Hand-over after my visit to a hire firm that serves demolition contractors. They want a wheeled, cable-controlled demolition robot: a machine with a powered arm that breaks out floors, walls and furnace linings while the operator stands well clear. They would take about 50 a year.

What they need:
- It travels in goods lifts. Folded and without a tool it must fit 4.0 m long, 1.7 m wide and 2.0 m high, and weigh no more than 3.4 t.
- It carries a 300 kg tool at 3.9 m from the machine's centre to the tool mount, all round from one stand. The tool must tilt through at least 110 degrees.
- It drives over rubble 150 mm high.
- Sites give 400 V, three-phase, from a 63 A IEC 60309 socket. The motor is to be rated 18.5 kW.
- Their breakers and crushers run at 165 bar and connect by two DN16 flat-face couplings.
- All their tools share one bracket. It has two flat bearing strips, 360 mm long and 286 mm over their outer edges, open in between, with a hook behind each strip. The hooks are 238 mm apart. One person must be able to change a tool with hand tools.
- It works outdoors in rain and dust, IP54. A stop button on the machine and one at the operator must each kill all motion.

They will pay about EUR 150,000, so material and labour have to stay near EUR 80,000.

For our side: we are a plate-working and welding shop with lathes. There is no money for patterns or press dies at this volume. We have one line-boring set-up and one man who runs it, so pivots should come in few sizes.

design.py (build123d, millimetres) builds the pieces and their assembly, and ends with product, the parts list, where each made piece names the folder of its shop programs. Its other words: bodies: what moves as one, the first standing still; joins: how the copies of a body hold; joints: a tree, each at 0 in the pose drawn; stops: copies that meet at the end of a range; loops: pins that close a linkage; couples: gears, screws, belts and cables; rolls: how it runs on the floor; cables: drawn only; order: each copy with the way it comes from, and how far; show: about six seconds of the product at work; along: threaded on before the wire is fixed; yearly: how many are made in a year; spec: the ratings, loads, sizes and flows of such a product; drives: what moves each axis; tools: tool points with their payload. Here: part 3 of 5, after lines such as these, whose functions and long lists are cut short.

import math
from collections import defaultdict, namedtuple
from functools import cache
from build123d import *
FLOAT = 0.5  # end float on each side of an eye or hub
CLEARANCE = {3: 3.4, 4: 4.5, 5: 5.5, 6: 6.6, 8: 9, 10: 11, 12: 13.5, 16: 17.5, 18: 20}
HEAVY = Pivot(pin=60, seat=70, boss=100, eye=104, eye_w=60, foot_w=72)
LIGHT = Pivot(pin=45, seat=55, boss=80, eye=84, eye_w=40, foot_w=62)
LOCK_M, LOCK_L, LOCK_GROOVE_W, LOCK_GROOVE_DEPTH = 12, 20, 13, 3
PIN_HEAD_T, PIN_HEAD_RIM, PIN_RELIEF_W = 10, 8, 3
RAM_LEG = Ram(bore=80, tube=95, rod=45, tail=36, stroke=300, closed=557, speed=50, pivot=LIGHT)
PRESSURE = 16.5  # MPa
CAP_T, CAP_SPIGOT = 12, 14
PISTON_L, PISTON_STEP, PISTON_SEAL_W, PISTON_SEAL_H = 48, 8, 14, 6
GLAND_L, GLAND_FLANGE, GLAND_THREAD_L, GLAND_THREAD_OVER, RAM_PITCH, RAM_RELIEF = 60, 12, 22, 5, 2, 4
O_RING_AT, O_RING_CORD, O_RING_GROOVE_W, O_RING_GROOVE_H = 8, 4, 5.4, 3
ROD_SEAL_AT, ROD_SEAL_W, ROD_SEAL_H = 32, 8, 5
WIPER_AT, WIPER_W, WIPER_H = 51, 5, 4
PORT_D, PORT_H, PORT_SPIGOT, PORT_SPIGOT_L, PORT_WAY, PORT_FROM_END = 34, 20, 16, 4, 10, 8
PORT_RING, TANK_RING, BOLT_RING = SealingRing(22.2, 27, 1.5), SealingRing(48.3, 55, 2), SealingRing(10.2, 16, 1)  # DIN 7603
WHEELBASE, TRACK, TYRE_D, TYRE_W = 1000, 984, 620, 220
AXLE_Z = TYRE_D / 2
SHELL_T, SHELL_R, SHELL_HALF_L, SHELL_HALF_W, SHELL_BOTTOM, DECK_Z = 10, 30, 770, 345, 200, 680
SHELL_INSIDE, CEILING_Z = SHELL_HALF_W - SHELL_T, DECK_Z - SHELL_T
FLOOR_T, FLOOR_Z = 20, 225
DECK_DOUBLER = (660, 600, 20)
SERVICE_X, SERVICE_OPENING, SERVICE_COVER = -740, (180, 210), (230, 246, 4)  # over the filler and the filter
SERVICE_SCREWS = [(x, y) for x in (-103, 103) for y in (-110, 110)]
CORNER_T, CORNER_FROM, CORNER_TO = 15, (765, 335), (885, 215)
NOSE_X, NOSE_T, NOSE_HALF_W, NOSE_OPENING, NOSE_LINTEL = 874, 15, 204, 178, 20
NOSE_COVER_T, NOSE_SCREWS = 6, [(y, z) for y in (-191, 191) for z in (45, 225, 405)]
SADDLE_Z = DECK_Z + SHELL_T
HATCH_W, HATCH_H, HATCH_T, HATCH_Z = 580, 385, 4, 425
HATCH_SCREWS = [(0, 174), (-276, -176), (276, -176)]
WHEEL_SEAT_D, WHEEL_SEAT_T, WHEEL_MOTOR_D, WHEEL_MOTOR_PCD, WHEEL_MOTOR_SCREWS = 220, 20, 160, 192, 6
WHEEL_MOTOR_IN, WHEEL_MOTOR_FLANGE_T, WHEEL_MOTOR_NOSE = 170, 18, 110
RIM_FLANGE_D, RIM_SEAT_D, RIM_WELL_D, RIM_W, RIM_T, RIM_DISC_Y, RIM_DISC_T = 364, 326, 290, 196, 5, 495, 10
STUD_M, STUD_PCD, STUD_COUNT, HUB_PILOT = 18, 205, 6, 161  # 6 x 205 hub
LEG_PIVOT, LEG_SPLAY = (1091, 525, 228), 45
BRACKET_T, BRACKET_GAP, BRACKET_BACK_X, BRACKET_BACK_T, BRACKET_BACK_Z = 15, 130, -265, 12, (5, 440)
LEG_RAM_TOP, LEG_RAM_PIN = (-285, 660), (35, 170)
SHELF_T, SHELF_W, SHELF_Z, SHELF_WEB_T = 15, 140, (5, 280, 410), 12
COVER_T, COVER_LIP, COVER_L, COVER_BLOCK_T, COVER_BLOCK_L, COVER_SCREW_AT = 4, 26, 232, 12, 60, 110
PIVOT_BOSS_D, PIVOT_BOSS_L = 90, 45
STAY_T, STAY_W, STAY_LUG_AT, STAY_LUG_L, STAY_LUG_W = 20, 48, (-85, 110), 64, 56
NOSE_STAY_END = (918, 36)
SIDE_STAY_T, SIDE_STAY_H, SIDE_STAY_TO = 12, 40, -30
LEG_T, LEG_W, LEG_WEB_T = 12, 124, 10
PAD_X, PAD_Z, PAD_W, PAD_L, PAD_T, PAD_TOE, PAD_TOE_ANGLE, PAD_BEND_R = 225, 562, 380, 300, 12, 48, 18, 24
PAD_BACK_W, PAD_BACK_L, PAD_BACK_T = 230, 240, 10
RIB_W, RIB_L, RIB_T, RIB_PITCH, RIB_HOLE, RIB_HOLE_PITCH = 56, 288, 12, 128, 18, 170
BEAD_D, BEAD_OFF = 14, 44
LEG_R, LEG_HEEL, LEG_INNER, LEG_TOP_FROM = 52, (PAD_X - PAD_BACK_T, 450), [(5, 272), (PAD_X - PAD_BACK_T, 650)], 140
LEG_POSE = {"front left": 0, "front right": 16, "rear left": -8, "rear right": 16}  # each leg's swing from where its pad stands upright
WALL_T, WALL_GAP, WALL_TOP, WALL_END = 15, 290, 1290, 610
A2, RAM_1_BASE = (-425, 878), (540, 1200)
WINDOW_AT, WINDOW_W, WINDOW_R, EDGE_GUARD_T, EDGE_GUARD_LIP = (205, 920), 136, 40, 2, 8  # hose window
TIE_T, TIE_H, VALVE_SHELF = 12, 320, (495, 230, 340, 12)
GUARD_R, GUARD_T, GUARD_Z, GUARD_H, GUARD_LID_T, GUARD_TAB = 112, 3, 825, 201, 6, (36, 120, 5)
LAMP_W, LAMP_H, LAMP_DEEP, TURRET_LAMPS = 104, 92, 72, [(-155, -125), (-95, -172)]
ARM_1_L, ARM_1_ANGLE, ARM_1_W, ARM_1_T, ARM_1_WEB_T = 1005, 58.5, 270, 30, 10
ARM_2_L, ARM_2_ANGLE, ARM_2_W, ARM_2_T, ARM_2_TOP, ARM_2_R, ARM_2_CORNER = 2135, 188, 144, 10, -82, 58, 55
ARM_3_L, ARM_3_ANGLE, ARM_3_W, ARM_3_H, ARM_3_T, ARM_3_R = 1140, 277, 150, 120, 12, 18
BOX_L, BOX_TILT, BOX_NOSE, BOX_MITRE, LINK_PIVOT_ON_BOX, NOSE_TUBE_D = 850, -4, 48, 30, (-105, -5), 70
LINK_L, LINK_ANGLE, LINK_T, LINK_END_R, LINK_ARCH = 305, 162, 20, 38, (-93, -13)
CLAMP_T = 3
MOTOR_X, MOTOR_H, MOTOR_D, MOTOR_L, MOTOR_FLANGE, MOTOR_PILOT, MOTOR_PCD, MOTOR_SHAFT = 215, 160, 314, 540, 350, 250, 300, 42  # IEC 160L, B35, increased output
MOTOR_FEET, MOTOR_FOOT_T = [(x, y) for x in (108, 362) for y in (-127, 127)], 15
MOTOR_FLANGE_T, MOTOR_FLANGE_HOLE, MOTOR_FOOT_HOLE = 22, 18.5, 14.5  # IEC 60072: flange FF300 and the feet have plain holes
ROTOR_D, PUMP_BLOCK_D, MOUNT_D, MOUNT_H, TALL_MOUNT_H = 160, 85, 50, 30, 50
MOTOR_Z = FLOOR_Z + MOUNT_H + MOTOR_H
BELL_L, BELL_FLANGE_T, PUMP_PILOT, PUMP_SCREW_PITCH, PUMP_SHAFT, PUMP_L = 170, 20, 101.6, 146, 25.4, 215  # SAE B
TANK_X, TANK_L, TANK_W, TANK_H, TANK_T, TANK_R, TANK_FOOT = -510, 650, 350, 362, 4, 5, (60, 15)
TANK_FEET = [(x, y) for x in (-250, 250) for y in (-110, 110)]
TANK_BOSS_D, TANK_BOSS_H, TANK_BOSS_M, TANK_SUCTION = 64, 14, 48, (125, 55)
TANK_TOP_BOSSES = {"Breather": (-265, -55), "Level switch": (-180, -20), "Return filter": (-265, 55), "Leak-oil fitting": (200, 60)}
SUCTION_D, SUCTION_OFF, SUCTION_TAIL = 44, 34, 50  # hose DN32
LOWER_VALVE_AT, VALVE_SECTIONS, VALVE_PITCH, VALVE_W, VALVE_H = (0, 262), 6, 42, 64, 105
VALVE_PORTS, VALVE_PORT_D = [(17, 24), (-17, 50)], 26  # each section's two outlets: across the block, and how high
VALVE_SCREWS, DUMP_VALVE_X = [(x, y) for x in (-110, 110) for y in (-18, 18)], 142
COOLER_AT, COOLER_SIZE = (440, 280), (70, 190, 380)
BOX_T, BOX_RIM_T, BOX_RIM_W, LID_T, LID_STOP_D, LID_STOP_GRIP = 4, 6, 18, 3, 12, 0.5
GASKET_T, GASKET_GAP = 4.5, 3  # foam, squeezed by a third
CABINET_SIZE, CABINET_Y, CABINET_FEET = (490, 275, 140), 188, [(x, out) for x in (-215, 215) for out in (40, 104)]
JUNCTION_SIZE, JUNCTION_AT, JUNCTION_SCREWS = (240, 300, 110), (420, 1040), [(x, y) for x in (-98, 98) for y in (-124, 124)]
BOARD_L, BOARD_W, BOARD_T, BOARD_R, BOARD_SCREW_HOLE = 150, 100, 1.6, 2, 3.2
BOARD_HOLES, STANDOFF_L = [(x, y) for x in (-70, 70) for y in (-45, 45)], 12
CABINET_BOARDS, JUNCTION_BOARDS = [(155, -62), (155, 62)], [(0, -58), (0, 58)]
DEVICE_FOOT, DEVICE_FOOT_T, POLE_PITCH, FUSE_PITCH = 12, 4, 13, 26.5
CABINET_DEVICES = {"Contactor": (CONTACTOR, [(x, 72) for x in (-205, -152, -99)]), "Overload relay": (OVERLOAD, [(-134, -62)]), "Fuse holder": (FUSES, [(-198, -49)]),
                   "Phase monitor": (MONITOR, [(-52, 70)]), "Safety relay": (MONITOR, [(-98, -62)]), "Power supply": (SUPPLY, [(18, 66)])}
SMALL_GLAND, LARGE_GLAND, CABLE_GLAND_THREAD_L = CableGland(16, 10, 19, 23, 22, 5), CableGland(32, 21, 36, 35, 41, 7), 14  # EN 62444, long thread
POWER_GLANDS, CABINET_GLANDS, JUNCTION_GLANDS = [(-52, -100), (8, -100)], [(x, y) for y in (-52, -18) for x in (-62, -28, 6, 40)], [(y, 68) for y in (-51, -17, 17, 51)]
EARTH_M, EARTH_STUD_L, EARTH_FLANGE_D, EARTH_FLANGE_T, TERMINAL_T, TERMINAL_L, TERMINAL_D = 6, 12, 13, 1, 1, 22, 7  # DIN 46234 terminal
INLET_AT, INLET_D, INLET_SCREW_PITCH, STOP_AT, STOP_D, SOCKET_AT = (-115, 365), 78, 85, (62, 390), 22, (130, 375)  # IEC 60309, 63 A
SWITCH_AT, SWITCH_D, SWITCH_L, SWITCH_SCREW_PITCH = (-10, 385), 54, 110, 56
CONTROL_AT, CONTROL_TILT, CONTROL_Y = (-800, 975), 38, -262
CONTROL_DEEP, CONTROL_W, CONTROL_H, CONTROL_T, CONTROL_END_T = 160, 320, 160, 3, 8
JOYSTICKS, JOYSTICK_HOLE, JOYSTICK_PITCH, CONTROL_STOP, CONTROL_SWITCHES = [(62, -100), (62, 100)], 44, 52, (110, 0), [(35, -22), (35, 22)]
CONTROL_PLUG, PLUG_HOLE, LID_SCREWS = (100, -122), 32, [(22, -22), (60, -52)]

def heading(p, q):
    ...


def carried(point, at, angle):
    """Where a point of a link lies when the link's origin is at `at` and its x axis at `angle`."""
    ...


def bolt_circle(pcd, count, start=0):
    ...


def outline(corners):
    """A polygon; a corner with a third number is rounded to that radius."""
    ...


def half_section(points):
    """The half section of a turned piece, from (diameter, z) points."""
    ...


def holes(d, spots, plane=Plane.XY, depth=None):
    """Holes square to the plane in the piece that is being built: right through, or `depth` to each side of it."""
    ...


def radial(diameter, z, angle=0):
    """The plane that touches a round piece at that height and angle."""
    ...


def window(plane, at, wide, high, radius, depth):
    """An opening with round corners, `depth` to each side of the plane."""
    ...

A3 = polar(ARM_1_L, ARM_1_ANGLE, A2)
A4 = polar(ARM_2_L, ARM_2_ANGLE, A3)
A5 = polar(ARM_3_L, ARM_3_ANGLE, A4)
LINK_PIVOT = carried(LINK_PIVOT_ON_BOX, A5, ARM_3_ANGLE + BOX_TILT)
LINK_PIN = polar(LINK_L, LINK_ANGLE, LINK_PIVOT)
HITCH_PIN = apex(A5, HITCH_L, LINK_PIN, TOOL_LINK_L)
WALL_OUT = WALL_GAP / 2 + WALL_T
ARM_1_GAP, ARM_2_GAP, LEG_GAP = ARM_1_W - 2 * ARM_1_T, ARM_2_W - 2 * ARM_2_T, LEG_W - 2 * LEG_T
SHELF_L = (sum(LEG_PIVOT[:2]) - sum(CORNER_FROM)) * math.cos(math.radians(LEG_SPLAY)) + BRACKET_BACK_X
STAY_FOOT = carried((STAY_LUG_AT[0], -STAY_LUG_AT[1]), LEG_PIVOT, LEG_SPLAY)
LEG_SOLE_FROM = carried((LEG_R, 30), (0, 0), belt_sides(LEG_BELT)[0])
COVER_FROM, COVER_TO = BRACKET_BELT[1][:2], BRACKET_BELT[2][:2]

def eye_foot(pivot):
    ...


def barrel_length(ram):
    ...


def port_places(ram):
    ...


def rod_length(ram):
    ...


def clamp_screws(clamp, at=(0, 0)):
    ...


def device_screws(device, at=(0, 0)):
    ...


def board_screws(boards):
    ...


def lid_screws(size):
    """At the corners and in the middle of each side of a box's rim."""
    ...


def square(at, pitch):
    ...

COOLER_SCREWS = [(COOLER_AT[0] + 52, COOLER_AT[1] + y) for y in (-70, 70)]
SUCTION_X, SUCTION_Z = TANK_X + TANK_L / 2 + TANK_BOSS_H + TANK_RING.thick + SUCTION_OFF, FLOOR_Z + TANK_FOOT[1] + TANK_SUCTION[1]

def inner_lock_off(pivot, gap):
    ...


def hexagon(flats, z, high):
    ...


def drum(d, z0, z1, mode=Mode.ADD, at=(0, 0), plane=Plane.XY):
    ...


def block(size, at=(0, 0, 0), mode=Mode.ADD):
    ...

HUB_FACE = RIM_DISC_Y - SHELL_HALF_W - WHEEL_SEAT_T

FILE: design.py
def make_motor():
    """x runs back from the flange's face."""
    with BuildPart() as motor:
        drum(MOTOR_PILOT, -5, 0, plane=Plane.YZ)
        drum(MOTOR_FLANGE, 0, MOTOR_FLANGE_T, plane=Plane.YZ)
        drum(MOTOR_D - 50, MOTOR_FLANGE_T, MOTOR_L - 130, plane=Plane.YZ)
        drum(MOTOR_D, MOTOR_L - 130, MOTOR_L, plane=Plane.YZ)
        with BuildSketch(Plane.YZ.offset(60)):
            with PolarLocations(MOTOR_D / 2 - 16, 24, 7.5):
                Rectangle(28, 6)
        extrude(amount=MOTOR_L - 190)
        for y in (-1, 1):
            block((310, 56, MOTOR_FOOT_T), (235, y * 127, -MOTOR_H))
            block((200, 20, 80), (235, y * 104, -MOTOR_H))
        block((170, 170, 85), (170, 0, 120))  # terminal box
        for at in MOTOR_FEET:
            drum(MOTOR_FOOT_HOLE, -MOTOR_H, MOTOR_FOOT_T - MOTOR_H, Mode.SUBTRACT, at)
            drum(30, MOTOR_FOOT_T - MOTOR_H, -40, Mode.SUBTRACT, at)
        drum(MOTOR_SHAFT + 0.1, -5, 430, Mode.SUBTRACT, plane=Plane.YZ)
        drum(ROTOR_D + 1, 99.5, 330.5, Mode.SUBTRACT, plane=Plane.YZ)
        holes(MOTOR_FLANGE_HOLE, bolt_circle(MOTOR_PCD, 4, 45), Plane.YZ, MOTOR_FLANGE_T)
    return motor.part


def keyed_shaft(d, start, end, key_from, key_to, rotor):
    with BuildPart() as shaft:
        drum(*rotor, plane=Plane.YZ)
        drum(d, start, end, plane=Plane.YZ)
        block((key_to - key_from, round(d / 3.6), 5), ((key_from + key_to) / 2, 0, d / 2 - 2))
    return shaft.part


def make_motor_shaft():
    return keyed_shaft(MOTOR_SHAFT, -110, 429, -105, -40, (ROTOR_D, 100, 330))


def make_pump_shaft():
    return keyed_shaft(PUMP_SHAFT, -BELL_L - 189, 50 - BELL_L, 16 - BELL_L, 46 - BELL_L, (PUMP_BLOCK_D, -BELL_L - 160, -BELL_L - 100))


def make_coupling():
    with BuildPart() as coupling:
        drum(80, 13 - BELL_L, -35, plane=Plane.YZ)
        drum(95, -132, -98, plane=Plane.YZ)
        for d, start, end in [(MOTOR_SHAFT, -110, -35), (PUMP_SHAFT, 13 - BELL_L, 50.5 - BELL_L)]:
            drum(d, start, end, Mode.SUBTRACT, plane=Plane.YZ)
            block((end - start, round(d / 3.6), 5.3), ((start + end) / 2, 0, d / 2 - 2), Mode.SUBTRACT)
    return coupling.part


def make_bell_housing():
    with BuildPart() as bell:
        revolve(Plane.XY * outline([(0, MOTOR_PILOT / 2), (0, MOTOR_FLANGE / 2), (-BELL_FLANGE_T, MOTOR_FLANGE / 2), (-BELL_FLANGE_T, 133), (-BELL_L + 25, 92), (-BELL_L, 92), (-BELL_L, PUMP_PILOT / 2), (25 - BELL_L, PUMP_PILOT / 2),
                                    (25 - BELL_L, 82), (-15, 123), (-8, MOTOR_PILOT / 2)]), Axis.X)
        holes(CLEARANCE[16], bolt_circle(MOTOR_PCD, 4, 45), Plane.YZ, BELL_FLANGE_T)
        holes(12, bolt_circle(PUMP_SCREW_PITCH, 2), Plane.YZ.offset(-BELL_L), 24)
    return bell.part


def make_pump():
    with BuildPart() as pump:
        drum(PUMP_PILOT - 0.1, -BELL_L, 9.5 - BELL_L, plane=Plane.YZ)
        with BuildSketch(Plane.YZ.offset(-BELL_L)):
            SlotOverall(PUMP_SCREW_PITCH + 30, 110)
        extrude(amount=-15)
        drum(120, -BELL_L - 70, -BELL_L - 15, plane=Plane.YZ)
        block((PUMP_L - 70, 122, 150), (-BELL_L - PUMP_L / 2 - 35, 0, -75))
        block((110, 44, 36), (-BELL_L - 150, 0, 75))  # load-sensing regulator
        x, y, z = SUCTION_X - MOTOR_X, TANK_SUCTION[0], SUCTION_Z - MOTOR_Z
        drum(SUCTION_D, 50, y, at=(x, -30), plane=Plane.XZ)  # suction elbow
        drum(SUCTION_D + 6, z - 25, -5, at=(x, -y))
        drum(SUCTION_D, y - SUCTION_TAIL, y, at=(x, z), plane=Plane.XZ)
        drum(PUMP_SHAFT + 0.1, -BELL_L - 190, 10 - BELL_L, Mode.SUBTRACT, plane=Plane.YZ)
        drum(PUMP_BLOCK_D + 1, -BELL_L - 160.5, -BELL_L - 99.5, Mode.SUBTRACT, plane=Plane.YZ)
        holes(CLEARANCE[12], bolt_circle(PUMP_SCREW_PITCH, 2), Plane.YZ.offset(-BELL_L), 15)
    return pump.part


def make_rubber_mount(high):
    with BuildPart() as mount:
        drum(MOUNT_D, 0, high)
        for z in (0, high):
            holes(10, [(0, 0)], Plane.XY.offset(z), 12)
    return mount.part


def tank_insert(head, high, stem, deep):
    with BuildPart() as insert:
        drum(TANK_BOSS_M, -TANK_BOSS_H - TANK_RING.thick, 0)
        drum(stem, -deep, 0)
        hexagon(55, 0, 8)
        drum(head, 0, high)
    return insert.part


def make_breather():
    return tank_insert(76, 28, 40, 90)


def make_return_filter():
    return tank_insert(84, 28, 44, 260)


def make_level_switch():
    return tank_insert(30, 28, 14, 200)


def make_leak_oil_fitting():
    return tank_insert(30, 28, 18, 250)


def make_suction_strainer():
    with BuildPart() as strainer:
        add(tank_insert(SUCTION_D + 6, SUCTION_OFF + 25, 44, 150))
        drum(SUCTION_D, 0, SUCTION_TAIL, at=(0, SUCTION_OFF), plane=Plane.XZ)
    return strainer.part


def make_drain_plug():
    return tank_insert(30, 8, 14, TANK_BOSS_H)

def make_valve_block(dump_valve=False):
    with BuildPart() as valves:
        block((VALVE_PITCH * VALVE_SECTIONS + 70, VALVE_W, VALVE_H))
        for k in range(VALVE_SECTIONS):
            x = VALVE_PITCH * (k - (VALVE_SECTIONS - 1) / 2)
            drum(36, -VALVE_W / 2 - 36, VALVE_W / 2 + 36, at=(x, 45), plane=Plane.XZ)  # the two proportional coils
            for y, high in VALVE_PORTS:
                drum(VALVE_PORT_D, VALVE_H, VALVE_H + high, at=(x, y))
        if dump_valve:
            drum(34, VALVE_H, VALVE_H + 60, at=(DUMP_VALVE_X, 0))
        holes(10, VALVE_SCREWS, depth=20)
    return valves.part


def make_oil_cooler():
    deep, wide, high = COOLER_SIZE
    with BuildPart() as cooler:
        block(COOLER_SIZE)
        block((36, wide, 8), (deep / 2 + 14, 0, 0))
        drum(wide - 8, -deep / 2 - 50, 0, at=(0, high / 2), plane=Plane.YZ)  # fan cowl
        drum(wide - 20, -deep / 2 - 50, -deep / 2 - 5, Mode.SUBTRACT, (0, high / 2), Plane.YZ)
        drum(75, -deep / 2 - 60, 0, at=(0, high / 2), plane=Plane.YZ)
        for k in range(12):
            block((8, wide - 20, 12), (deep / 2 - 4, 0, 50 + 24 * k), Mode.SUBTRACT)
        holes(CLEARANCE[10], [(x - COOLER_AT[0], y - COOLER_AT[1]) for x, y in COOLER_SCREWS], depth=8)
    return cooler.part


def make_device(device):
    with BuildPart() as case:
        block((device.wide, device.high + 2 * DEVICE_FOOT, DEVICE_FOOT_T))
        block((device.wide, device.high, device.deep - 25))
        block((device.wide, 45, device.deep))
        holes(CLEARANCE[4], device_screws(device))
    return case.part


def make_standoff():
    with BuildPart() as standoff:
        hexagon(5.5, 0, STANDOFF_L)
        drum(3, -BOX_T, 0)
        holes(3, [(0, 0)], Plane.XY.offset(STANDOFF_L), 7)
    return standoff.part


def make_cable_gland(size):
    with BuildPart() as body:
        drum(size.flats - 1, 0, size.high)
        fillet(body.edges().sort_by(Axis.Z)[-1], 3)
        hexagon(size.flats, 0, 0.64 * size.high)
        drum(size.thread, -CABLE_GLAND_THREAD_L, 0)
        holes(size.bore, [(0, 0)])
    return body.part


def make_edge_guard():
    """Lines a turret wall's window; the wall stands from z = 0."""
    with BuildPart() as guard:
        for over, low, high in [(EDGE_GUARD_LIP, -EDGE_GUARD_T, 0), (0, 0, WALL_T), (EDGE_GUARD_LIP, WALL_T, WALL_T + EDGE_GUARD_T)]:
            with BuildSketch(Plane.XY.offset(low)):
                RectangleRounded(WINDOW_W + 2 * over, WINDOW_W + 2 * over, WINDOW_R + over)
            extrude(amount=high - low)
        window(Plane.XY, (0, 0), WINDOW_W - 2 * EDGE_GUARD_T, WINDOW_W - 2 * EDGE_GUARD_T, WINDOW_R - EDGE_GUARD_T, 2 * WALL_T)
    return guard.part


def make_earth_stud():
    with BuildPart() as stud:
        drum(EARTH_FLANGE_D, 0, EARTH_FLANGE_T)
        drum(EARTH_M, 0, EARTH_STUD_L)
    return stud.part


def make_ring_terminal():
    """The wire leaves along +x."""
    with BuildPart() as terminal:
        drum(12, 0, TERMINAL_T)
        block((14, TERMINAL_D - 2, TERMINAL_T), (7, 0, 0))
        drum(TERMINAL_D, 12, TERMINAL_L, at=(0, TERMINAL_D / 2 - 0.5), plane=Plane.YZ)
        holes(EARTH_M + 0.5, [(0, 0)])
    return terminal.part


def make_main_switch():
    with BuildPart() as switch:
        with BuildSketch():
            RectangleRounded(SWITCH_SCREW_PITCH + 14, SWITCH_SCREW_PITCH + 14, 6)
        extrude(amount=4)
        drum(SWITCH_D, -SWITCH_L, 16)
        block((14, SWITCH_D - 2, 36))
        holes(CLEARANCE[4], square((0, 0), SWITCH_SCREW_PITCH))
    return switch.part


def make_mains_inlet():
    with BuildPart() as inlet:
        with BuildSketch():
            RectangleRounded(INLET_SCREW_PITCH + 20, INLET_SCREW_PITCH + 20, 8)
        extrude(amount=5)
        drum(INLET_D, -45, 80)
        drum(INLET_D - 8, 10, 80, Mode.SUBTRACT)
        for k, at in enumerate(bolt_circle(36.5, 5, -90)):
            drum(8 if k else 10, 10, 66, at=at)
        holes(CLEARANCE[6], square((0, 0), INLET_SCREW_PITCH))
    return inlet.part


def panel_switch(head, high):
    with BuildPart() as switch:
        drum(STOP_D, -14, 0)
        drum(STOP_D - 2, -47, 0)
        drum(29.5, 0, 11)
        drum(18, 0, high - 8)
        drum(head, high - 16, high)
        fillet(switch.edges().sort_by(Axis.Z)[-1], head / 5)
    return switch.part


def make_stop_button():
    return panel_switch(40, 39)


def make_selector():
    return panel_switch(24, 28)


def make_joystick():
    with BuildPart() as stick:
        block((JOYSTICK_PITCH + 12, JOYSTICK_PITCH + 12, 4))
        revolve(half_section([(0, -60), (JOYSTICK_HOLE, -60), (JOYSTICK_HOLE, 4), (60, 4), (60, 12), (48, 15), (52, 22), (38, 25), (42, 32), (26, 38), (26, 125), (36, 130), (36, 138), (0, 140)]))
        holes(CLEARANCE[4], square((0, 0), JOYSTICK_PITCH))
    return stick.part


def make_control_socket():
    with BuildPart() as socket:
        block((PLUG_HOLE + 11, PLUG_HOLE + 11, 4))
        drum(PLUG_HOLE, -20, 28)
        holes(CLEARANCE[4], square((0, 0), PLUG_HOLE))
    return socket.part


def make_control_plug():
    with BuildPart() as plug:
        revolve(half_section([(PLUG_HOLE, 12), (44, 12), (44, 45), (38, 48), (38, 115), (42, 118), (42, 135), (30, 150), (0, 150), (0, 28), (PLUG_HOLE, 28)]))
    return plug.part


def make_work_lamp():
    """Stands on its stem at z = 0 and shines toward +x."""
    with BuildPart() as lamp:
        with BuildSketch(Plane.YZ.offset(LAMP_DEEP / 2)):
            with Locations((0, LAMP_H / 2 + 5)):
                RectangleRounded(LAMP_W, LAMP_H - 10, 14)
        extrude(amount=-LAMP_DEEP)
        fillet(lamp.faces().sort_by(Axis.X)[0].edges(), 13)
        extrude(lamp_lens(), 4, mode=Mode.SUBTRACT)
        drum(26, 0, 12)
        holes(8, [(0, 0)], depth=14)
    return lamp.part


def lamp_lens():
    with BuildSketch(Plane.YZ.offset(LAMP_DEEP / 2 - 4)) as lens:
        with Locations((0, LAMP_H / 2 + 5)):
            RectangleRounded(LAMP_W - 16, LAMP_H - 26, 8)
    return lens.sketch


def make_work_lamp_lens():
    with BuildPart() as lens:
        extrude(lamp_lens(), 3)
    return lens.part


# ======== The assembly: where each copy lies, what holds it, and in which order it goes in ========

places, bodies, joins, joints, stops, loops, drives, order = defaultdict(list), defaultdict(list), [], [], [], [], [], []
SIDES = (-1, 1)
ACROSS, UP, DOWN, BACK, FORTH, LEFT, RIGHT = (0, -1, 0), (0, 0, 1), (0, 0, -1), (-1, 0, 0), (1, 0, 0), (0, -1, 0), (0, 1, 0)
AXIAL = Plane(origin=(0, 0, 0), x_dir=(0, 0, 1), z_dir=(1, 0, 0)).location  # lays a turned piece along x, its ports toward z
FLIP = Rot(180, 0, 0)


def point(place, at=(0, 0, 0)):
    return [round(v, 3) for v in (place * Pos(*at)).position]


def direction(place, way):
    return [round(v, 6) + 0.0 for v in (place * Pos(*way)).position - place.position]


def frame(at, angle):
    """A link's frame: origin at (x, z), its x axis turned up by the angle."""
    return Pos(at[0], 0, at[1]) * Rot(0, -angle, 0)


def upright(y, thick):
    """Stands a flat plate in the x-z plane, its middle at y."""
    return Pos(0, y + thick / 2, 0) * Rot(90, 0, 0)


def sideways(at, side, y, angle=0):
    """Points a piece's z toward that side from (x, z), starting at y; its x lies at the angle."""
    return Pos(at[0], side * y, at[1]) * Rot(-90 * side, 0, 0) * Rot(0, 0, -side * angle)


def standing(p, q, z):
    """Stands a flat plate on the line from p to q."""
    return Pos(*p, z) * Rot(0, 0, heading(p, q)) * Rot(90, 0, 0)


def fit(steps, body, piece, spots, way=UP, travel=120, then=None, **holds):
    """Adds copies of a piece to a body and to the order; `way` is where they come from and `then` a second move, in their own frame. Each keyword is a join to those copies."""
    names, by_way = [], defaultdict(list)
    for spot in spots if isinstance(spots, list) else [spots]:
        places[piece].append(spot)
        names.append(name := f"{piece}-{len(places[piece])}")
        by_way[tuple(direction(spot, way)), then and tuple(direction(spot, then))].append(name)
        joins.extend([name, other, kind] for kind, others in holds.items() for other in others)
    bodies[body] += names
    if steps is not None:
        steps += [{"put": copies, **({"path": [[travel * v for v in first], list(second)]} if then else {"from": list(first), "travel": travel})} for (first, second), copies in by_way.items()]
    return names


def bring(steps, group, inner, way, travel, lift=0):
    """Builds a group aside and brings it in."""
    move = {"path": [[0, 0, lift], [travel * v for v in way]]} if lift else {"from": list(way), "travel": travel}
    steps += [{"group": group, "steps": inner}, {"put": ["@" + group], **move}]


def screws(steps, body, piece, face, spots, travel=80):
    return fit(steps, body, piece, [face * Pos(*spot) for spot in spots], UP, travel)


def unit(steps, parts, way, travel):
    """Puts the fixed and the moving part of a bought unit in one step."""
    names = [fit(None, body, piece, spot)[0] for body, piece, spot in parts]
    steps.append({"put": names, "from": direction(parts[0][2], way), "travel": travel})
    return names


def hinge(name, on, moves, place, axis=ACROSS, **more):
    joints.append({"name": name, "type": "hinge", "on": on, "moves": moves, "at": point(place), "axis": direction(place, axis), **more})


def nipple(steps, body, ring, outer, z, angle=0):
    fit(steps, body, "Grease nipple", ring * radial(outer, z, angle).location, UP, 40)


def inner_bosses(steps, body, piece, link, at, pivot, gap, angle, plates):
    """A boss on the inside of each side plate, with room for a cylinder's eye between them."""
    return [fit(steps, body, piece, link * sideways(at, side, pivot.eye_w / 2 + FLOAT, angle), FORTH, 150, weld=[plate]) for side, plate in zip(SIDES, plates)]


def lock_pin(steps, body, piece, link, at, pivot, off, angle, screw="Lock screw", length=LOCK_L):
    fit(steps, body, piece, link * sideways(at, 1, 0), UP, 420)
    for side in SIDES:
        spot = link * frame(at, angle) * Pos(pivot.pin / 2 - LOCK_GROOVE_DEPTH + length, side * off, 0) * Rot(0, 90, 0)
        fit(steps, body, screw, spot, UP, 60, then=(0, side * 200, 0) if length > LOCK_L else None)


def nutted_pin(steps, body, piece, link, at, grip, nut, greased=False):
    head = link * sideways(at, -1, -grip / 2)
    fit(steps, body, piece, head, DOWN, grip + 60)
    fit(steps, body, nut, head * Pos(0, 0, grip), UP, 50)
    if greased:
        fit(steps, body, "Grease nipple", head * Pos(0, 0, -PIN_HEAD_T) * FLIP, UP, 40)


def end_bushes(steps, body, piece, link, at, y, tubes, angle=0):
    """A flanged bush from each side."""
    for side, tube in zip(SIDES, tubes * 2):
        fit(steps, body, piece, link * sideways(at, -side, -y, angle), DOWN, 100, press=[tube])


def clamp(steps, body, piece, size, face):
    fit(steps, body, piece, face, UP, 60)
    screws(steps, body, f"Bolt M{size.screw}, thread lock", face * Pos(0, 0, CLAMP_T), clamp_screws(size), 50)


def ram_eye(steps, body, place, ram, onto):
    pivot = ram.pivot
    size = "Large" if pivot is HEAVY else "Small"
    spot = place * upright(0, pivot.eye_w)
    name = fit(steps, body, "Leg cylinder eye" if ram is RAM_LEG else f"{size} eye", spot, BACK, 100, weld=onto)
    return lambda: (fit(steps, body, f"{size} eye bush", spot * Rot(0, 0, 90), UP, 100, press=name), nipple(steps, body, spot, pivot.eye, pivot.eye_w / 2, 90)), name


def port_elbows(steps, body, elbows, travel, then=None):
    fit(steps, body, "Port sealing ring", [elbow * Pos(0, 0, -PORT_RING.thick) for elbow in elbows], UP, travel, then)
    fit(steps, body, "Port elbow", elbows, UP, travel, then)


def cylinder(steps, name, kind, ram, link, base, tip, on, works, way, roll=0):
    """Builds a cylinder between two pins, brings it in, and closes its loop. Its drive peaks at full pressure on the piston and is rated at that on the ring."""
    length, foot, size = math.dist(base, tip), eye_foot(ram.pivot), ram.bore
    place = link * frame(base, heading(base, tip)) * Rot(roll, 0, 0)
    outer, inner, build, case, plunger, guide, disc = f"{name} barrel", f"{name} rod", [], [], [], [], []
    along = lambda x: place * Pos(x, 0, 0) * AXIAL
    tube_at, rod_at = along(foot + CAP_T), along(length - foot - rod_length(ram))
    gland_at, piston_at = tube_at * Pos(0, 0, barrel_length(ram) - GLAND_L + GLAND_FLANGE), rod_at * Pos(0, 0, -2)
    ports = [tube_at * radial(ram.tube, z).location for z in port_places(ram)]

    tube = fit(case, outer, f"{kind} barrel", tube_at)
    base_cap = fit(case, outer, f"Cylinder cap {size}", along(foot), DOWN, weld=tube)
    finish_eye, _ = ram_eye(case, outer, place, ram, base_cap)
    fit(case, outer, "Leg port boss" if ram is RAM_LEG else "Port boss", ports, UP, 60, weld=tube)
    finish_eye()

    bar = fit(plunger, inner, f"{kind} rod", rod_at)
    finish_eye, lug = ram_eye(plunger, inner, place * Pos(length, 0, 0) * Rot(0, 0, 180), ram, bar)
    if ram is RAM_LEG:
        fit(plunger, inner, "Rod guard", place * Pos(length - foot, 0, 0) * Rot(0, 180, 0) * Rot(90, 0, 0), FORTH, ram.closed, weld=lug)
    finish_eye()
    fit(guide, outer, f"Gland {size}", gland_at)
    fit(guide, outer, f"Rod seal {ram.rod}", gland_at * Pos(0, 0, ROD_SEAL_AT + FLOAT), DOWN, 80)
    fit(guide, outer, f"Wiper {ram.rod}", gland_at * Pos(0, 0, WIPER_AT + FLOAT), UP, 40)
    fit(guide, outer, f"Gland O-ring {size}", gland_at * Pos(0, 0, O_RING_AT + O_RING_GROOVE_W / 2), DOWN, 40)
    bring(plunger, f"{name} gland", guide, direction(place, BACK), ram.closed)
    fit(plunger, inner, f"Neck O-ring M{ram.tail}", piston_at * Pos(0, 0, PISTON_L - RAM_RELIEF / 2), DOWN, 60)
    fit(disc, inner, f"Piston {size}", piston_at)
    fit(disc, inner, f"Piston seal {size}", piston_at * Pos(0, 0, (PISTON_L - PISTON_SEAL_W) / 2 + FLOAT), DOWN, 50)
    bring(plunger, f"{name} piston", disc, direction(place, BACK), 100)

    bring(build, outer, case, UP, 100)
    bring(build, inner, plunger, direction(place, FORTH), ram.closed)
    elbows = [port * Pos(0, 0, PORT_H + PORT_RING.thick) * Rot(0, 0, turn) for port, turn in zip(ports, (180 if ram is RAM_LEG else 0, 180))]
    port_elbows(build, outer, elbows[1:] if ram is RAM_LEG else elbows, 50)
    bring(steps, name, build, direction(place, way), 900)

    hinge(f"{name} swing", on, outer, place)
    joints.append({"name": f"{name} stroke", "type": "slide", "on": outer, "moves": inner, "at": point(gland_at), "axis": direction(place, FORTH), "range": [round(ram.closed - length, 1), round(ram.closed + ram.stroke - length, 1)]})
    loops.append({"between": [inner, works], "at": point(place, (length, 0, 0)), "axis": direction(place, ACROSS)})
    hose_ends[name] = [(outer, elbow) for elbow in elbows]
    push, pull = (PRESSURE * math.pi * area / 4 for area in (ram.bore**2, ram.bore**2 - ram.rod**2))
    drives.append({"joint": f"{name} stroke", "by": tube + bar, "rated": round(pull, -3), "peak": round(push, -3), "speed": ram.speed, "brake": True})  # load-holding valves, not a friction brake


def swing(ram, pivot, base, tip):
    """How far the link that carries `tip` turns about the pivot, until the piston is at each end."""
    a, b = math.dist(pivot, base), math.dist(pivot, tip)
    now = (heading(pivot, tip) - heading(pivot, base) + 180) % 360 - 180
    return sorted(round(math.copysign(math.degrees(math.acos((a * a + b * b - length**2) / (2 * a * b))), now) - now, 1) for length in (ram.closed + FLOAT, ram.closed + ram.stroke - FLOAT))


hose_ends = {}
CORNERS = {"front left": (-1, -1), "front right": (-1, 1), "rear left": (1, -1), "rear right": (1, 1)}
WORLD = Location()
UNDER_FLOOR = Pos(0, 0, FLOOR_Z - FLOOR_T)
ARM_1, ARM_2, ARM_3 = frame(A2, ARM_1_ANGLE), frame(A3, ARM_2_ANGLE), frame(A4, ARM_3_ANGLE)
ARM_3_BOX = frame(A5, ARM_3_ANGLE + BOX_TILT)
LINK, TOOL_LINK, HITCH = frame(LINK_PIVOT, LINK_ANGLE), frame(LINK_PIN, heading(LINK_PIN, HITCH_PIN)), frame(A5, heading(A5, HITCH_PIN))
CABINET = Pos(0, -CABINET_Y, FLOOR_Z + TALL_MOUNT_H + CABINET_SIZE[1] / 2) * Rot(90, 0, 0)
JUNCTION = Pos(JUNCTION_AT[0], -WALL_OUT, JUNCTION_AT[1]) * Rot(90, 0, 0)
CONTROL = Pos(0, CONTROL_Y, 0) * frame(CONTROL_AT, CONTROL_TILT)
BOX_SOCKET, REAR = CONTROL * Pos(*CONTROL_PLUG, -CONTROL_H) * FLIP, Pos(NOSE_X, 0, FLOOR_Z) * Plane.YZ.location
LOWER_VALVES, UPPER_VALVES = Pos(*LOWER_VALVE_AT, FLOOR_Z), Pos(VALVE_SHELF[0], 0, WALL_TOP + VALVE_SHELF[3]) * Rot(0, 0, 90)
POWER, TANK = Pos(MOTOR_X, 0, MOTOR_Z), Pos(TANK_X, 0, FLOOR_Z + TANK_FOOT[1])
CABINET_FLOOR = CABINET * Pos(0, BOX_T - CABINET_SIZE[1] / 2, 0) * Rot(-90, 0, 0)
EARTH = {  # each earth wire has a stud of its own; x is the way that the wire leaves
    "mains": CABINET_FLOOR * Pos(POWER_GLANDS[0][0], -100) * Rot(0, 0, 90),
    "motor": CABINET_FLOOR * Pos(POWER_GLANDS[1][0], -100) * Rot(0, 0, 90),
    "to lid": CABINET_FLOOR * Pos(60, -100),
    "lid": CABINET * Pos(150, -30, CABINET_SIZE[2] + GASKET_GAP) * FLIP,
    "to chassis": CABINET * Pos(90, -70) * FLIP * Rot(0, 0, 90),
    "chassis": Pos(180, -140, FLOOR_Z) * Rot(0, 0, 180),
    "rear cover": REAR * Pos(INLET_AT[0], INLET_AT[1] - 110) * FLIP * Rot(0, 0, -90),
}


def outrigger(corner):
    sx, sy = CORNERS[corner]
    return Pos(sx * LEG_PIVOT[0], sy * LEG_PIVOT[1], LEG_PIVOT[2]) * Rot(0, 0, heading((0, 0), (sx, sy)))


def from_below(body, spots):
    fit(order, body, "Screw M10", [UNDER_FLOOR * Pos(*at) * FLIP for at in spots], UP, 80)


def earth_studs(steps, on, *names):
    fit(steps, "chassis", "Earth stud", [EARTH[name] for name in names], UP, 40, weld=on)


def earth_terminals(steps, *names, then=None):
    for piece, z in (("Ring terminal", EARTH_FLANGE_T), ("Earth nut", EARTH_FLANGE_T + TERMINAL_T)):
        fit(steps, "chassis", piece, [EARTH[name] * Pos(0, 0, z) for name in names], UP, 35, then)


def lay_chassis():
    on, steps, upper = "chassis", [], []
    floor = fit(steps, on, "Floor", UNDER_FLOOR)
    corners = {name: fit(steps, on, "Corner plate", standing(*((sx * x, sy * y) for x, y in (CORNER_FROM, CORNER_TO)), FLOOR_Z) * Pos(0, 0, CORNER_T * min(sx * sy, 0)), RIGHT, 500, weld=floor) for name, (sx, sy) in CORNERS.items()}
    frames = fit(steps, on, "Nose frame", [Rot(0, 0, turn) * Pos(NOSE_X - NOSE_T, 0, FLOOR_Z) * Plane.YZ.location for turn in (0, 180)], RIGHT, 500, weld=floor)
    earth_studs(steps, floor, "chassis")
    shell = fit(upper, on, "Chassis shell", WORLD, weld=floor + frames + sum(corners.values(), []))
    fit(upper, on, "Deck doubler", Pos(0, 0, CEILING_Z - DECK_DOUBLER[2]), DOWN, 500, weld=shell)
    bring(steps, "deck", upper, UP, 600)
    saddle = fit(steps, on, "Saddle", WORLD, UP, 200, weld=shell)
    fit(steps, on, "Slew seat", Pos(0, 0, SADDLE_Z), weld=saddle)
    fit(steps, on, "Wheel seat", [sideways((sx * WHEELBASE / 2, AXLE_Z), sy, SHELL_HALF_W) for sx, sy in CORNERS.values()], weld=shell)
    for corner, plate in corners.items():
        at, bracket = outrigger(corner), []
        near = fit(bracket, on, "Bracket plate", at * upright(-(BRACKET_GAP + BRACKET_T) / 2, BRACKET_T))
        back = fit(bracket, on, "Bracket back", at * frame((BRACKET_BACK_X + BRACKET_BACK_T, BRACKET_BACK_Z[0]), 90), RIGHT, 200, weld=near)
        slope = at * frame(COVER_FROM, heading(COVER_FROM, COVER_TO))
        cover_block = fit(bracket, on, "Cover block", slope * Pos(COVER_SCREW_AT, 0, 0), RIGHT, 200, weld=near)
        sides = near + fit(bracket, on, "Bracket plate", at * upright((BRACKET_GAP + BRACKET_T) / 2, BRACKET_T), DOWN, weld=back + cover_block)
        inner_bosses(bracket, on, "Bracket boss", at, LEG_RAM_TOP, LIGHT, BRACKET_GAP, 90, sides)
        face, wheel_side, cheeks = BRACKET_GAP / 2 + BRACKET_T, math.prod(CORNERS[corner]), {}
        for side, name in zip(SIDES, sides):
            cheeks[side] = [name, *fit(bracket, on, "Pivot boss", at * sideways((0, 0), side, face, 90), weld=[name])]
            if side != wheel_side:
                fit(bracket, on, "Stay lug", at * Pos(STAY_LUG_AT[0], side * face, FLOOR_Z - FLOOR_T - LEG_PIVOT[2]) * Rot(0, 0, 90 - 90 * side), RIGHT, weld=[name])
        shelves = fit(bracket, on, "Bracket shelf", [at * Pos(BRACKET_BACK_X - SHELF_L, 0, z) for z in SHELF_Z], BACK, weld=back)
        fit(bracket, on, "Bracket web", [at * frame((BRACKET_BACK_X - SHELF_L / 2, SHELF_Z[0] + SHELF_T), 90) * sideways((0, 0), side, SHELF_W / 2 - 2 * SHELF_WEB_T) for side in SIDES], UP, weld=shelves[:2])
        stay = fit(bracket, on, "Side stay", at * upright(wheel_side * (face + SIDE_STAY_T / 2), SIDE_STAY_T), (0, 0, -wheel_side), weld=cheeks[wheel_side])
        joins.extend([name, *plate, "weld"] for name in shelves)
        joins.extend([*stay, name, "weld"] for name in plate + floor)  # MAG fillets of 8
        bring(steps, f"{corner} bracket", bracket, direction(at, FORTH), 300)
    bring(order, "chassis frame", steps, UP, 100)


def trough_ends(steps, body, piece, place, long, thick, trough):
    return [fit(steps, body, piece, place * Pos(x, 0, 0) * Plane.YZ.location, way, 100, weld=trough)[0] for x, way in ((-long / 2, DOWN), (long / 2 - thick, UP))]


def mount_boards(steps, body, face, spots):
    screws(steps, body, "Standoff", face, board_screws(spots), 40)
    screws(steps, body, "Driver board", face * Pos(0, 0, STANDOFF_L), spots, 150)
    screws(steps, body, "Screw M3", face * Pos(0, 0, STANDOFF_L + BOARD_T), board_screws(spots), 40)


def sealed_box(steps, body, name, place, size):
    """Welds a box of its trough, its two ends and its rim."""
    trough = fit(steps, body, name, place)
    ends = trough_ends(steps, body, f"{name} end", place, size[0], BOX_T, trough)
    fit(steps, body, f"{name} rim", place * Pos(0, 0, size[2] - BOX_RIM_T), weld=trough + ends)
    return trough


def close_box(body, name, place, size, earthed=False):
    """The stops in the gasket's holes set its squeeze."""
    steps, rim = [], place * Pos(0, 0, size[2])
    lid = fit(steps, body, f"{name} lid", rim * Pos(0, 0, GASKET_GAP))
    if earthed:
        earth_studs(steps, lid, "lid")
        earth_terminals(steps, "lid")
    fit(steps, body, f"{name} gasket", rim * Pos(0, 0, GASKET_GAP - GASKET_T), DOWN, glue=lid)
    fit(steps, body, "Lid stop", [rim * Pos(*at) for at in lid_screws(size)], DOWN, 20)
    bring(order, f"{name} lid".lower(), steps, direction(place, UP), 200)
    screws(order, body, "Bolt M6, thread lock", rim * Pos(0, 0, GASKET_GAP + LID_T), lid_screws(size))


def cable_glands(steps, body, size, spots):
    """z of each spot points out of the box."""
    fit(steps, body, f"Cable gland M{size.thread}", spots, UP, 40)
    fit(steps, body, f"Cable gland nut M{size.thread}", [spot * Pos(0, 0, -BOX_T) * FLIP for spot in spots], UP, 20)


def panel_switches(steps, body, piece, face, spots, thick):
    screws(steps, body, piece, face, spots)
    fit(steps, body, "Switch nut", [face * Pos(*spot, -thick) * FLIP for spot in spots], UP, 60)


def nutted_screws(steps, body, face, spots, travel=80):
    """Hold a flange of 4 on the control box's thin sheet."""
    screws(steps, body, "Long screw M4", face * Pos(0, 0, 4), spots, travel)
    fit(steps, body, "Nut M4", [face * Pos(*spot, -CONTROL_T) * FLIP for spot in spots], UP, 30)


def tank_inserts(steps, sockets):
    for piece, socket in sockets.items():
        fit(steps, "chassis", "Tank sealing ring", socket * Pos(0, 0, TANK_BOSS_H))
        fit(steps, "chassis", piece, socket * Pos(0, 0, TANK_BOSS_H + TANK_RING.thick), UP, 320)


def lay_power():
    on, steps = "chassis", []
    motor = unit(steps, [(on, "Motor", POWER), ("pump rotor", "Motor shaft", POWER)], UP, 100)
    fit(steps, "pump rotor", "Coupling", POWER, BACK)
    fit(steps, on, "Bell housing", POWER, BACK, 200)
    screws(steps, on, "Long screw M16", POWER * Pos(-BELL_FLANGE_T, 0, 0) * Rot(0, -90, 0), bolt_circle(MOTOR_PCD, 4, 45))
    behind_flange = POWER * Pos(MOTOR_FLANGE_T, 0, 0) * Rot(0, 90, 0)
    fit(steps, on, "Nut M16", [behind_flange * Pos(*at) * Rot(0, 0, heading((0, 0), at) - 90) for at in bolt_circle(MOTOR_PCD, 4, 45)], UP, 20, then=(0, 80, 0))
    unit(steps, [(on, "Pump", POWER), ("pump rotor", "Pump shaft", POWER)], BACK, 100)
    screws(steps, on, "Screw M12", POWER * Pos(-BELL_L - 15, 0, 0) * Rot(0, -90, 0), bolt_circle(PUMP_SCREW_PITCH, 2, 90), 40)
    feet = [(MOTOR_X + x, y) for x, y in MOTOR_FEET]
    fit(steps, on, "Rubber mount", [Pos(*at, FLOOR_Z) for at in feet], DOWN)
    fit(steps, on, "Flange bolt M10, thread lock", [Pos(x, y, FLOOR_Z + MOUNT_H + MOTOR_FOOT_T) * Rot(0, 0, math.copysign(90, y)) for x, y in feet], UP, 27, then=(120, 0, 0))
    bring(order, "power unit", steps, FORTH, 1200)
    from_below(on, feet)
    hinge("pump", on, "pump rotor", POWER, FORTH)
    drives.append({"joint": "pump", "by": motor, "rated": 121, "peak": 300, "speed": 1460 * 6})

    steps = []
    trough = fit(steps, on, "Tank trough", TANK)
    ends = trough_ends(steps, on, "Tank side", TANK * Rot(0, 0, 90), TANK_W, TANK_T, trough)
    top = fit(steps, on, "Tank top", TANK * Pos(0, 0, TANK_H - TANK_T), weld=trough + ends)
    fit(steps, on, "Tank foot", [TANK * Pos(*at) * FLIP for at in TANK_FEET], weld=trough)
    at_ends = {piece: TANK * Pos(end * TANK_L / 2, *TANK_SUCTION) * Rot(0, 90 * end, 0) for piece, end in zip(("Drain plug", "Suction strainer"), SIDES)}
    on_top = {piece: TANK * Pos(*at, TANK_H) for piece, at in TANK_TOP_BOSSES.items()}
    fit(steps, on, "Tank boss", [*on_top.values()], weld=top)
    fit(steps, on, "Tank boss", [*at_ends.values()], weld=trough)
    tank_inserts(steps, at_ends | {"Leak-oil fitting": on_top.pop("Leak-oil fitting")})
    bring(order, "tank", steps, BACK, 900)
    from_below(on, [(TANK_X + x, y) for x, y in TANK_FEET])
    tank_inserts(order, on_top)
    fit(order, on, "Service cover", Pos(SERVICE_X, 0, DECK_Z))
    screws(order, on, "Bolt M8, thread lock", Pos(SERVICE_X, 0, DECK_Z + SERVICE_COVER[2]), SERVICE_SCREWS)

    fit(order, on, "Lower valve block", LOWER_VALVES, UP, 50, then=(0, 300, 0))
    from_below(on, [(LOWER_VALVE_AT[0] + x, LOWER_VALVE_AT[1] + y) for x, y in VALVE_SCREWS])

    steps, back, feet = [], CABINET * Pos(0, 0, BOX_T), [(x, -CABINET_Y - out) for x, out in CABINET_FEET]
    earth_terminals(order, "chassis", then=(0, 300, 0))
    fit(order, on, "Tall rubber mount", [Pos(*at, FLOOR_Z) for at in feet], UP, 60, then=(0, -300, 0))
    from_below(on, feet)
    earth_studs(steps, sealed_box(steps, on, "Cabinet", CABINET, CABINET_SIZE), "mains", "motor", "to lid", "to chassis")
    earth_terminals(steps, "mains", "motor", "to lid", "to chassis")
    for size, spots in ((LARGE_GLAND, POWER_GLANDS), (SMALL_GLAND, CABINET_GLANDS)):
        cable_glands(steps, on, size, [CABINET * Pos(*at) * FLIP for at in spots])
    for piece, (device, spots) in CABINET_DEVICES.items():
        screws(steps, on, piece, back, spots, 180)
        screws(steps, on, "Screw M4", back * Pos(0, 0, DEVICE_FOOT_T), [spot for at in spots for spot in device_screws(device, at)], 160)
    mount_boards(steps, on, back, CABINET_BOARDS)
    bring(order, "cabinet", steps, LEFT, 300)
    for piece, z in (("Bolt sealing ring", 0), ("Short bolt M10, thread lock", BOLT_RING.thick)):
        fit(order, on, piece, [Pos(*at, FLOOR_Z + TALL_MOUNT_H + BOX_T + z) for at in feet], UP, 22, then=(0, -300, 0))
    close_box(on, "Cabinet", CABINET, CABINET_SIZE, earthed=True)

    for side in SIDES:
        face = Pos(0, side * SHELL_HALF_W, HATCH_Z) * Rot(0, 0, 90 + 90 * side) * Rot(90, 0, 0)
        fit(order, on, "Hatch", face, UP, 100)
        screws(order, on, "Bolt M8, thread lock", face * Pos(0, 0, HATCH_T), HATCH_SCREWS)
    steps, front, face = [], Rot(0, 0, 180) * REAR, REAR * Pos(0, 0, NOSE_COVER_T)
    fit(order, on, "Front cover", front)
    earth_studs(steps, fit(steps, on, "Rear cover", REAR), "rear cover")
    earth_terminals(steps, "rear cover")
    screws(steps, on, "Mains inlet", face, [INLET_AT])
    screws(steps, on, "Bolt M6, thread lock", face * Pos(0, 0, 5), square(INLET_AT, INLET_SCREW_PITCH))
    screws(steps, on, "Main switch", face, [SWITCH_AT], 150)
    screws(steps, on, "Screw M4", face * Pos(0, 0, 4), square(SWITCH_AT, SWITCH_SCREW_PITCH))
    panel_switches(steps, on, "Emergency stop", face, [STOP_AT], NOSE_COVER_T)
    screws(steps, on, "Control socket", face, [SOCKET_AT])
    screws(steps, on, "Screw M4", face * Pos(0, 0, 4), square(SOCKET_AT, PLUG_HOLE))
    screws(steps, on, "Control plug", face, [SOCKET_AT])
    bring(order, "rear cover", steps, FORTH, 150)
    for cover in (front, REAR):
        screws(order, on, "Bolt M8, thread lock", cover * Pos(0, 0, NOSE_COVER_T), NOSE_SCREWS, 30)

def lay_outrigger(corner):
    at, on, (sx, sy), turn = outrigger(corner), f"{corner} leg", CORNERS[corner], LEG_POSE[corner]
    leg, steps, pin = at * frame((0, 0), turn), [], carried(LEG_RAM_PIN, (0, 0), turn)
    cover, pair = at * frame(COVER_FROM, heading(COVER_FROM, COVER_TO)) * FLIP, []
    fit(order, "chassis", "Bracket cover", cover, UP, 200)
    screws(order, "chassis", "Bolt M8, thread lock", cover * Pos(0, 0, COVER_T), [(COVER_SCREW_AT + x, 0) for x in (-15, 15)], 30)
    cylinder(pair, f"{corner} cylinder", "Leg cylinder", RAM_LEG, at, LEG_RAM_TOP, pin, "chassis", on, FORTH, roll=180)

    near = fit(steps, on, "Leg plate", leg * upright(-(LEG_W - LEG_T) / 2, LEG_T))
    fit(steps, on, "Leg boss", leg * sideways(LEG_RAM_PIN, -1, LIGHT.eye_w / 2 + FLOAT, 205), DOWN, weld=near)
    webs = fit(steps, on, "Leg sole", leg * frame(LEG_SOLE_FROM, heading(LEG_SOLE_FROM, LEG_HEEL)), RIGHT, 150, weld=near)
    webs += fit(steps, on, "Leg top", leg * frame(LEG_INNER[0], heading(*LEG_INNER)) * Pos(LEG_TOP_FROM, 0, -LEG_WEB_T), RIGHT, 150, weld=near)
    sides = near + fit(steps, on, "Leg plate", leg * upright((LEG_W - LEG_T) / 2, LEG_T), DOWN, weld=webs)
    fit(steps, on, "Leg boss", leg * sideways(LEG_RAM_PIN, 1, LIGHT.eye_w / 2 + FLOAT, 205), FORTH, 150, weld=sides[1:])
    tube_at = leg * sideways((0, 0), 1, -LEG_W / 2, 235)
    tube = fit(steps, on, "Leg tube", tube_at, UP, 160, weld=sides)
    sole = leg * frame((PAD_X, PAD_Z), -90)
    doubler = fit(steps, on, "Pad doubler", sole * Pos(0, 0, -PAD_BACK_T), weld=sides)
    pad = fit(steps, on, "Pad", sole, weld=doubler)
    fit(steps, on, "Pad rib", [sole * Pos(0, k * RIB_PITCH, PAD_T) for k in (-1, 0, 1)], weld=pad)
    fit(steps, on, "Grip bar", [sole * Pos(0, k * RIB_PITCH + BEAD_OFF, PAD_T + BEAD_D / 2) * AXIAL for k in (-1, 0, 1)], FORTH, weld=pad)
    end_bushes(steps, on, "Small flanged bush", leg, (0, 0), LEG_W / 2, tube)
    nipple(steps, on, tube_at, LIGHT.boss, LEG_W / 2)
    bring(pair, on, steps, direction(leg, FORTH), 500)
    lock_pin(pair, on, "Leg pin", leg, LEG_RAM_PIN, LIGHT, inner_lock_off(LIGHT, LEG_GAP), 205)
    bring(order, f"{corner} leg and cylinder", pair, direction(at * frame(LEG_RAM_TOP, heading(LEG_RAM_TOP, pin)), FORTH), 900)
    lock_pin(order, "chassis", "Bracket pin", at, LEG_RAM_TOP, LIGHT, inner_lock_off(LIGHT, BRACKET_GAP), 90)
    lock_pin(order, "chassis", "Leg pivot pin", at, (0, 0), LIGHT, (BRACKET_GAP + PIVOT_BOSS_L) / 2 + BRACKET_T, 90, "Screw M12", 35)
    barrel_body, elbow = hose_ends[f"{corner} cylinder"][0]
    port_elbows(order, barrel_body, [elbow], 15.5, then=(400, 0, 0))
    p, q = ((sx * x, sy * y) for x, y in (NOSE_STAY_END, STAY_FOOT))
    fit(order, "chassis", "Nose stay", Pos(*p, FLOOR_Z) * Rot(0, 0, heading(p, q)), UP, 60)
    screws(order, "chassis", "Short screw M16", Pos(0, 0, FLOOR_Z + STAY_T), [p, q], 60)
    hinge(f"{corner} outrigger", "chassis", on, at, range=swing(RAM_LEG, (0, 0), LEG_RAM_TOP, pin))


def lay_wheel(corner):
    (sx, sy), on, steps = CORNERS[corner], f"{corner} wheel", []
    seat = sideways((sx * WHEELBASE / 2, AXLE_Z), sy, SHELL_HALF_W + WHEEL_SEAT_T)
    end, middle = "Front" if sx < 0 else "Rear", sideways((sx * WHEELBASE / 2, AXLE_Z), sy, TRACK / 2)
    by = unit(order, [("chassis", f"{end} wheel motor", seat), (on, f"{end} hub", seat)], UP, 300)
    screws(order, "chassis", "Screw M12", seat * Pos(0, 0, WHEEL_MOTOR_FLANGE_T), bolt_circle(WHEEL_MOTOR_PCD, WHEEL_MOTOR_SCREWS, 30), 200)
    unit(order, [(on, "Rim", middle), (on, "Tyre", middle)], UP, 300)
    screws(order, on, "Wheel nut", seat * Pos(0, 0, HUB_FACE + RIM_DISC_T), bolt_circle(STUD_PCD, STUD_COUNT), 130)
    hinge(on, "chassis", on, Pos(middle.position))
    drives.append({"joint": on, "by": by, "rated": 1200, "peak": 1500, "speed": 105, "brake": True})


def lamp(steps, body, foot):
    unit(steps, [(body, "Work lamp", foot), (body, "Work lamp lens", foot)], UP, 40)
    fit(steps, body, "Bolt M8, thread lock", foot * Pos(0, 0, -GUARD_LID_T) * FLIP, UP, 30)
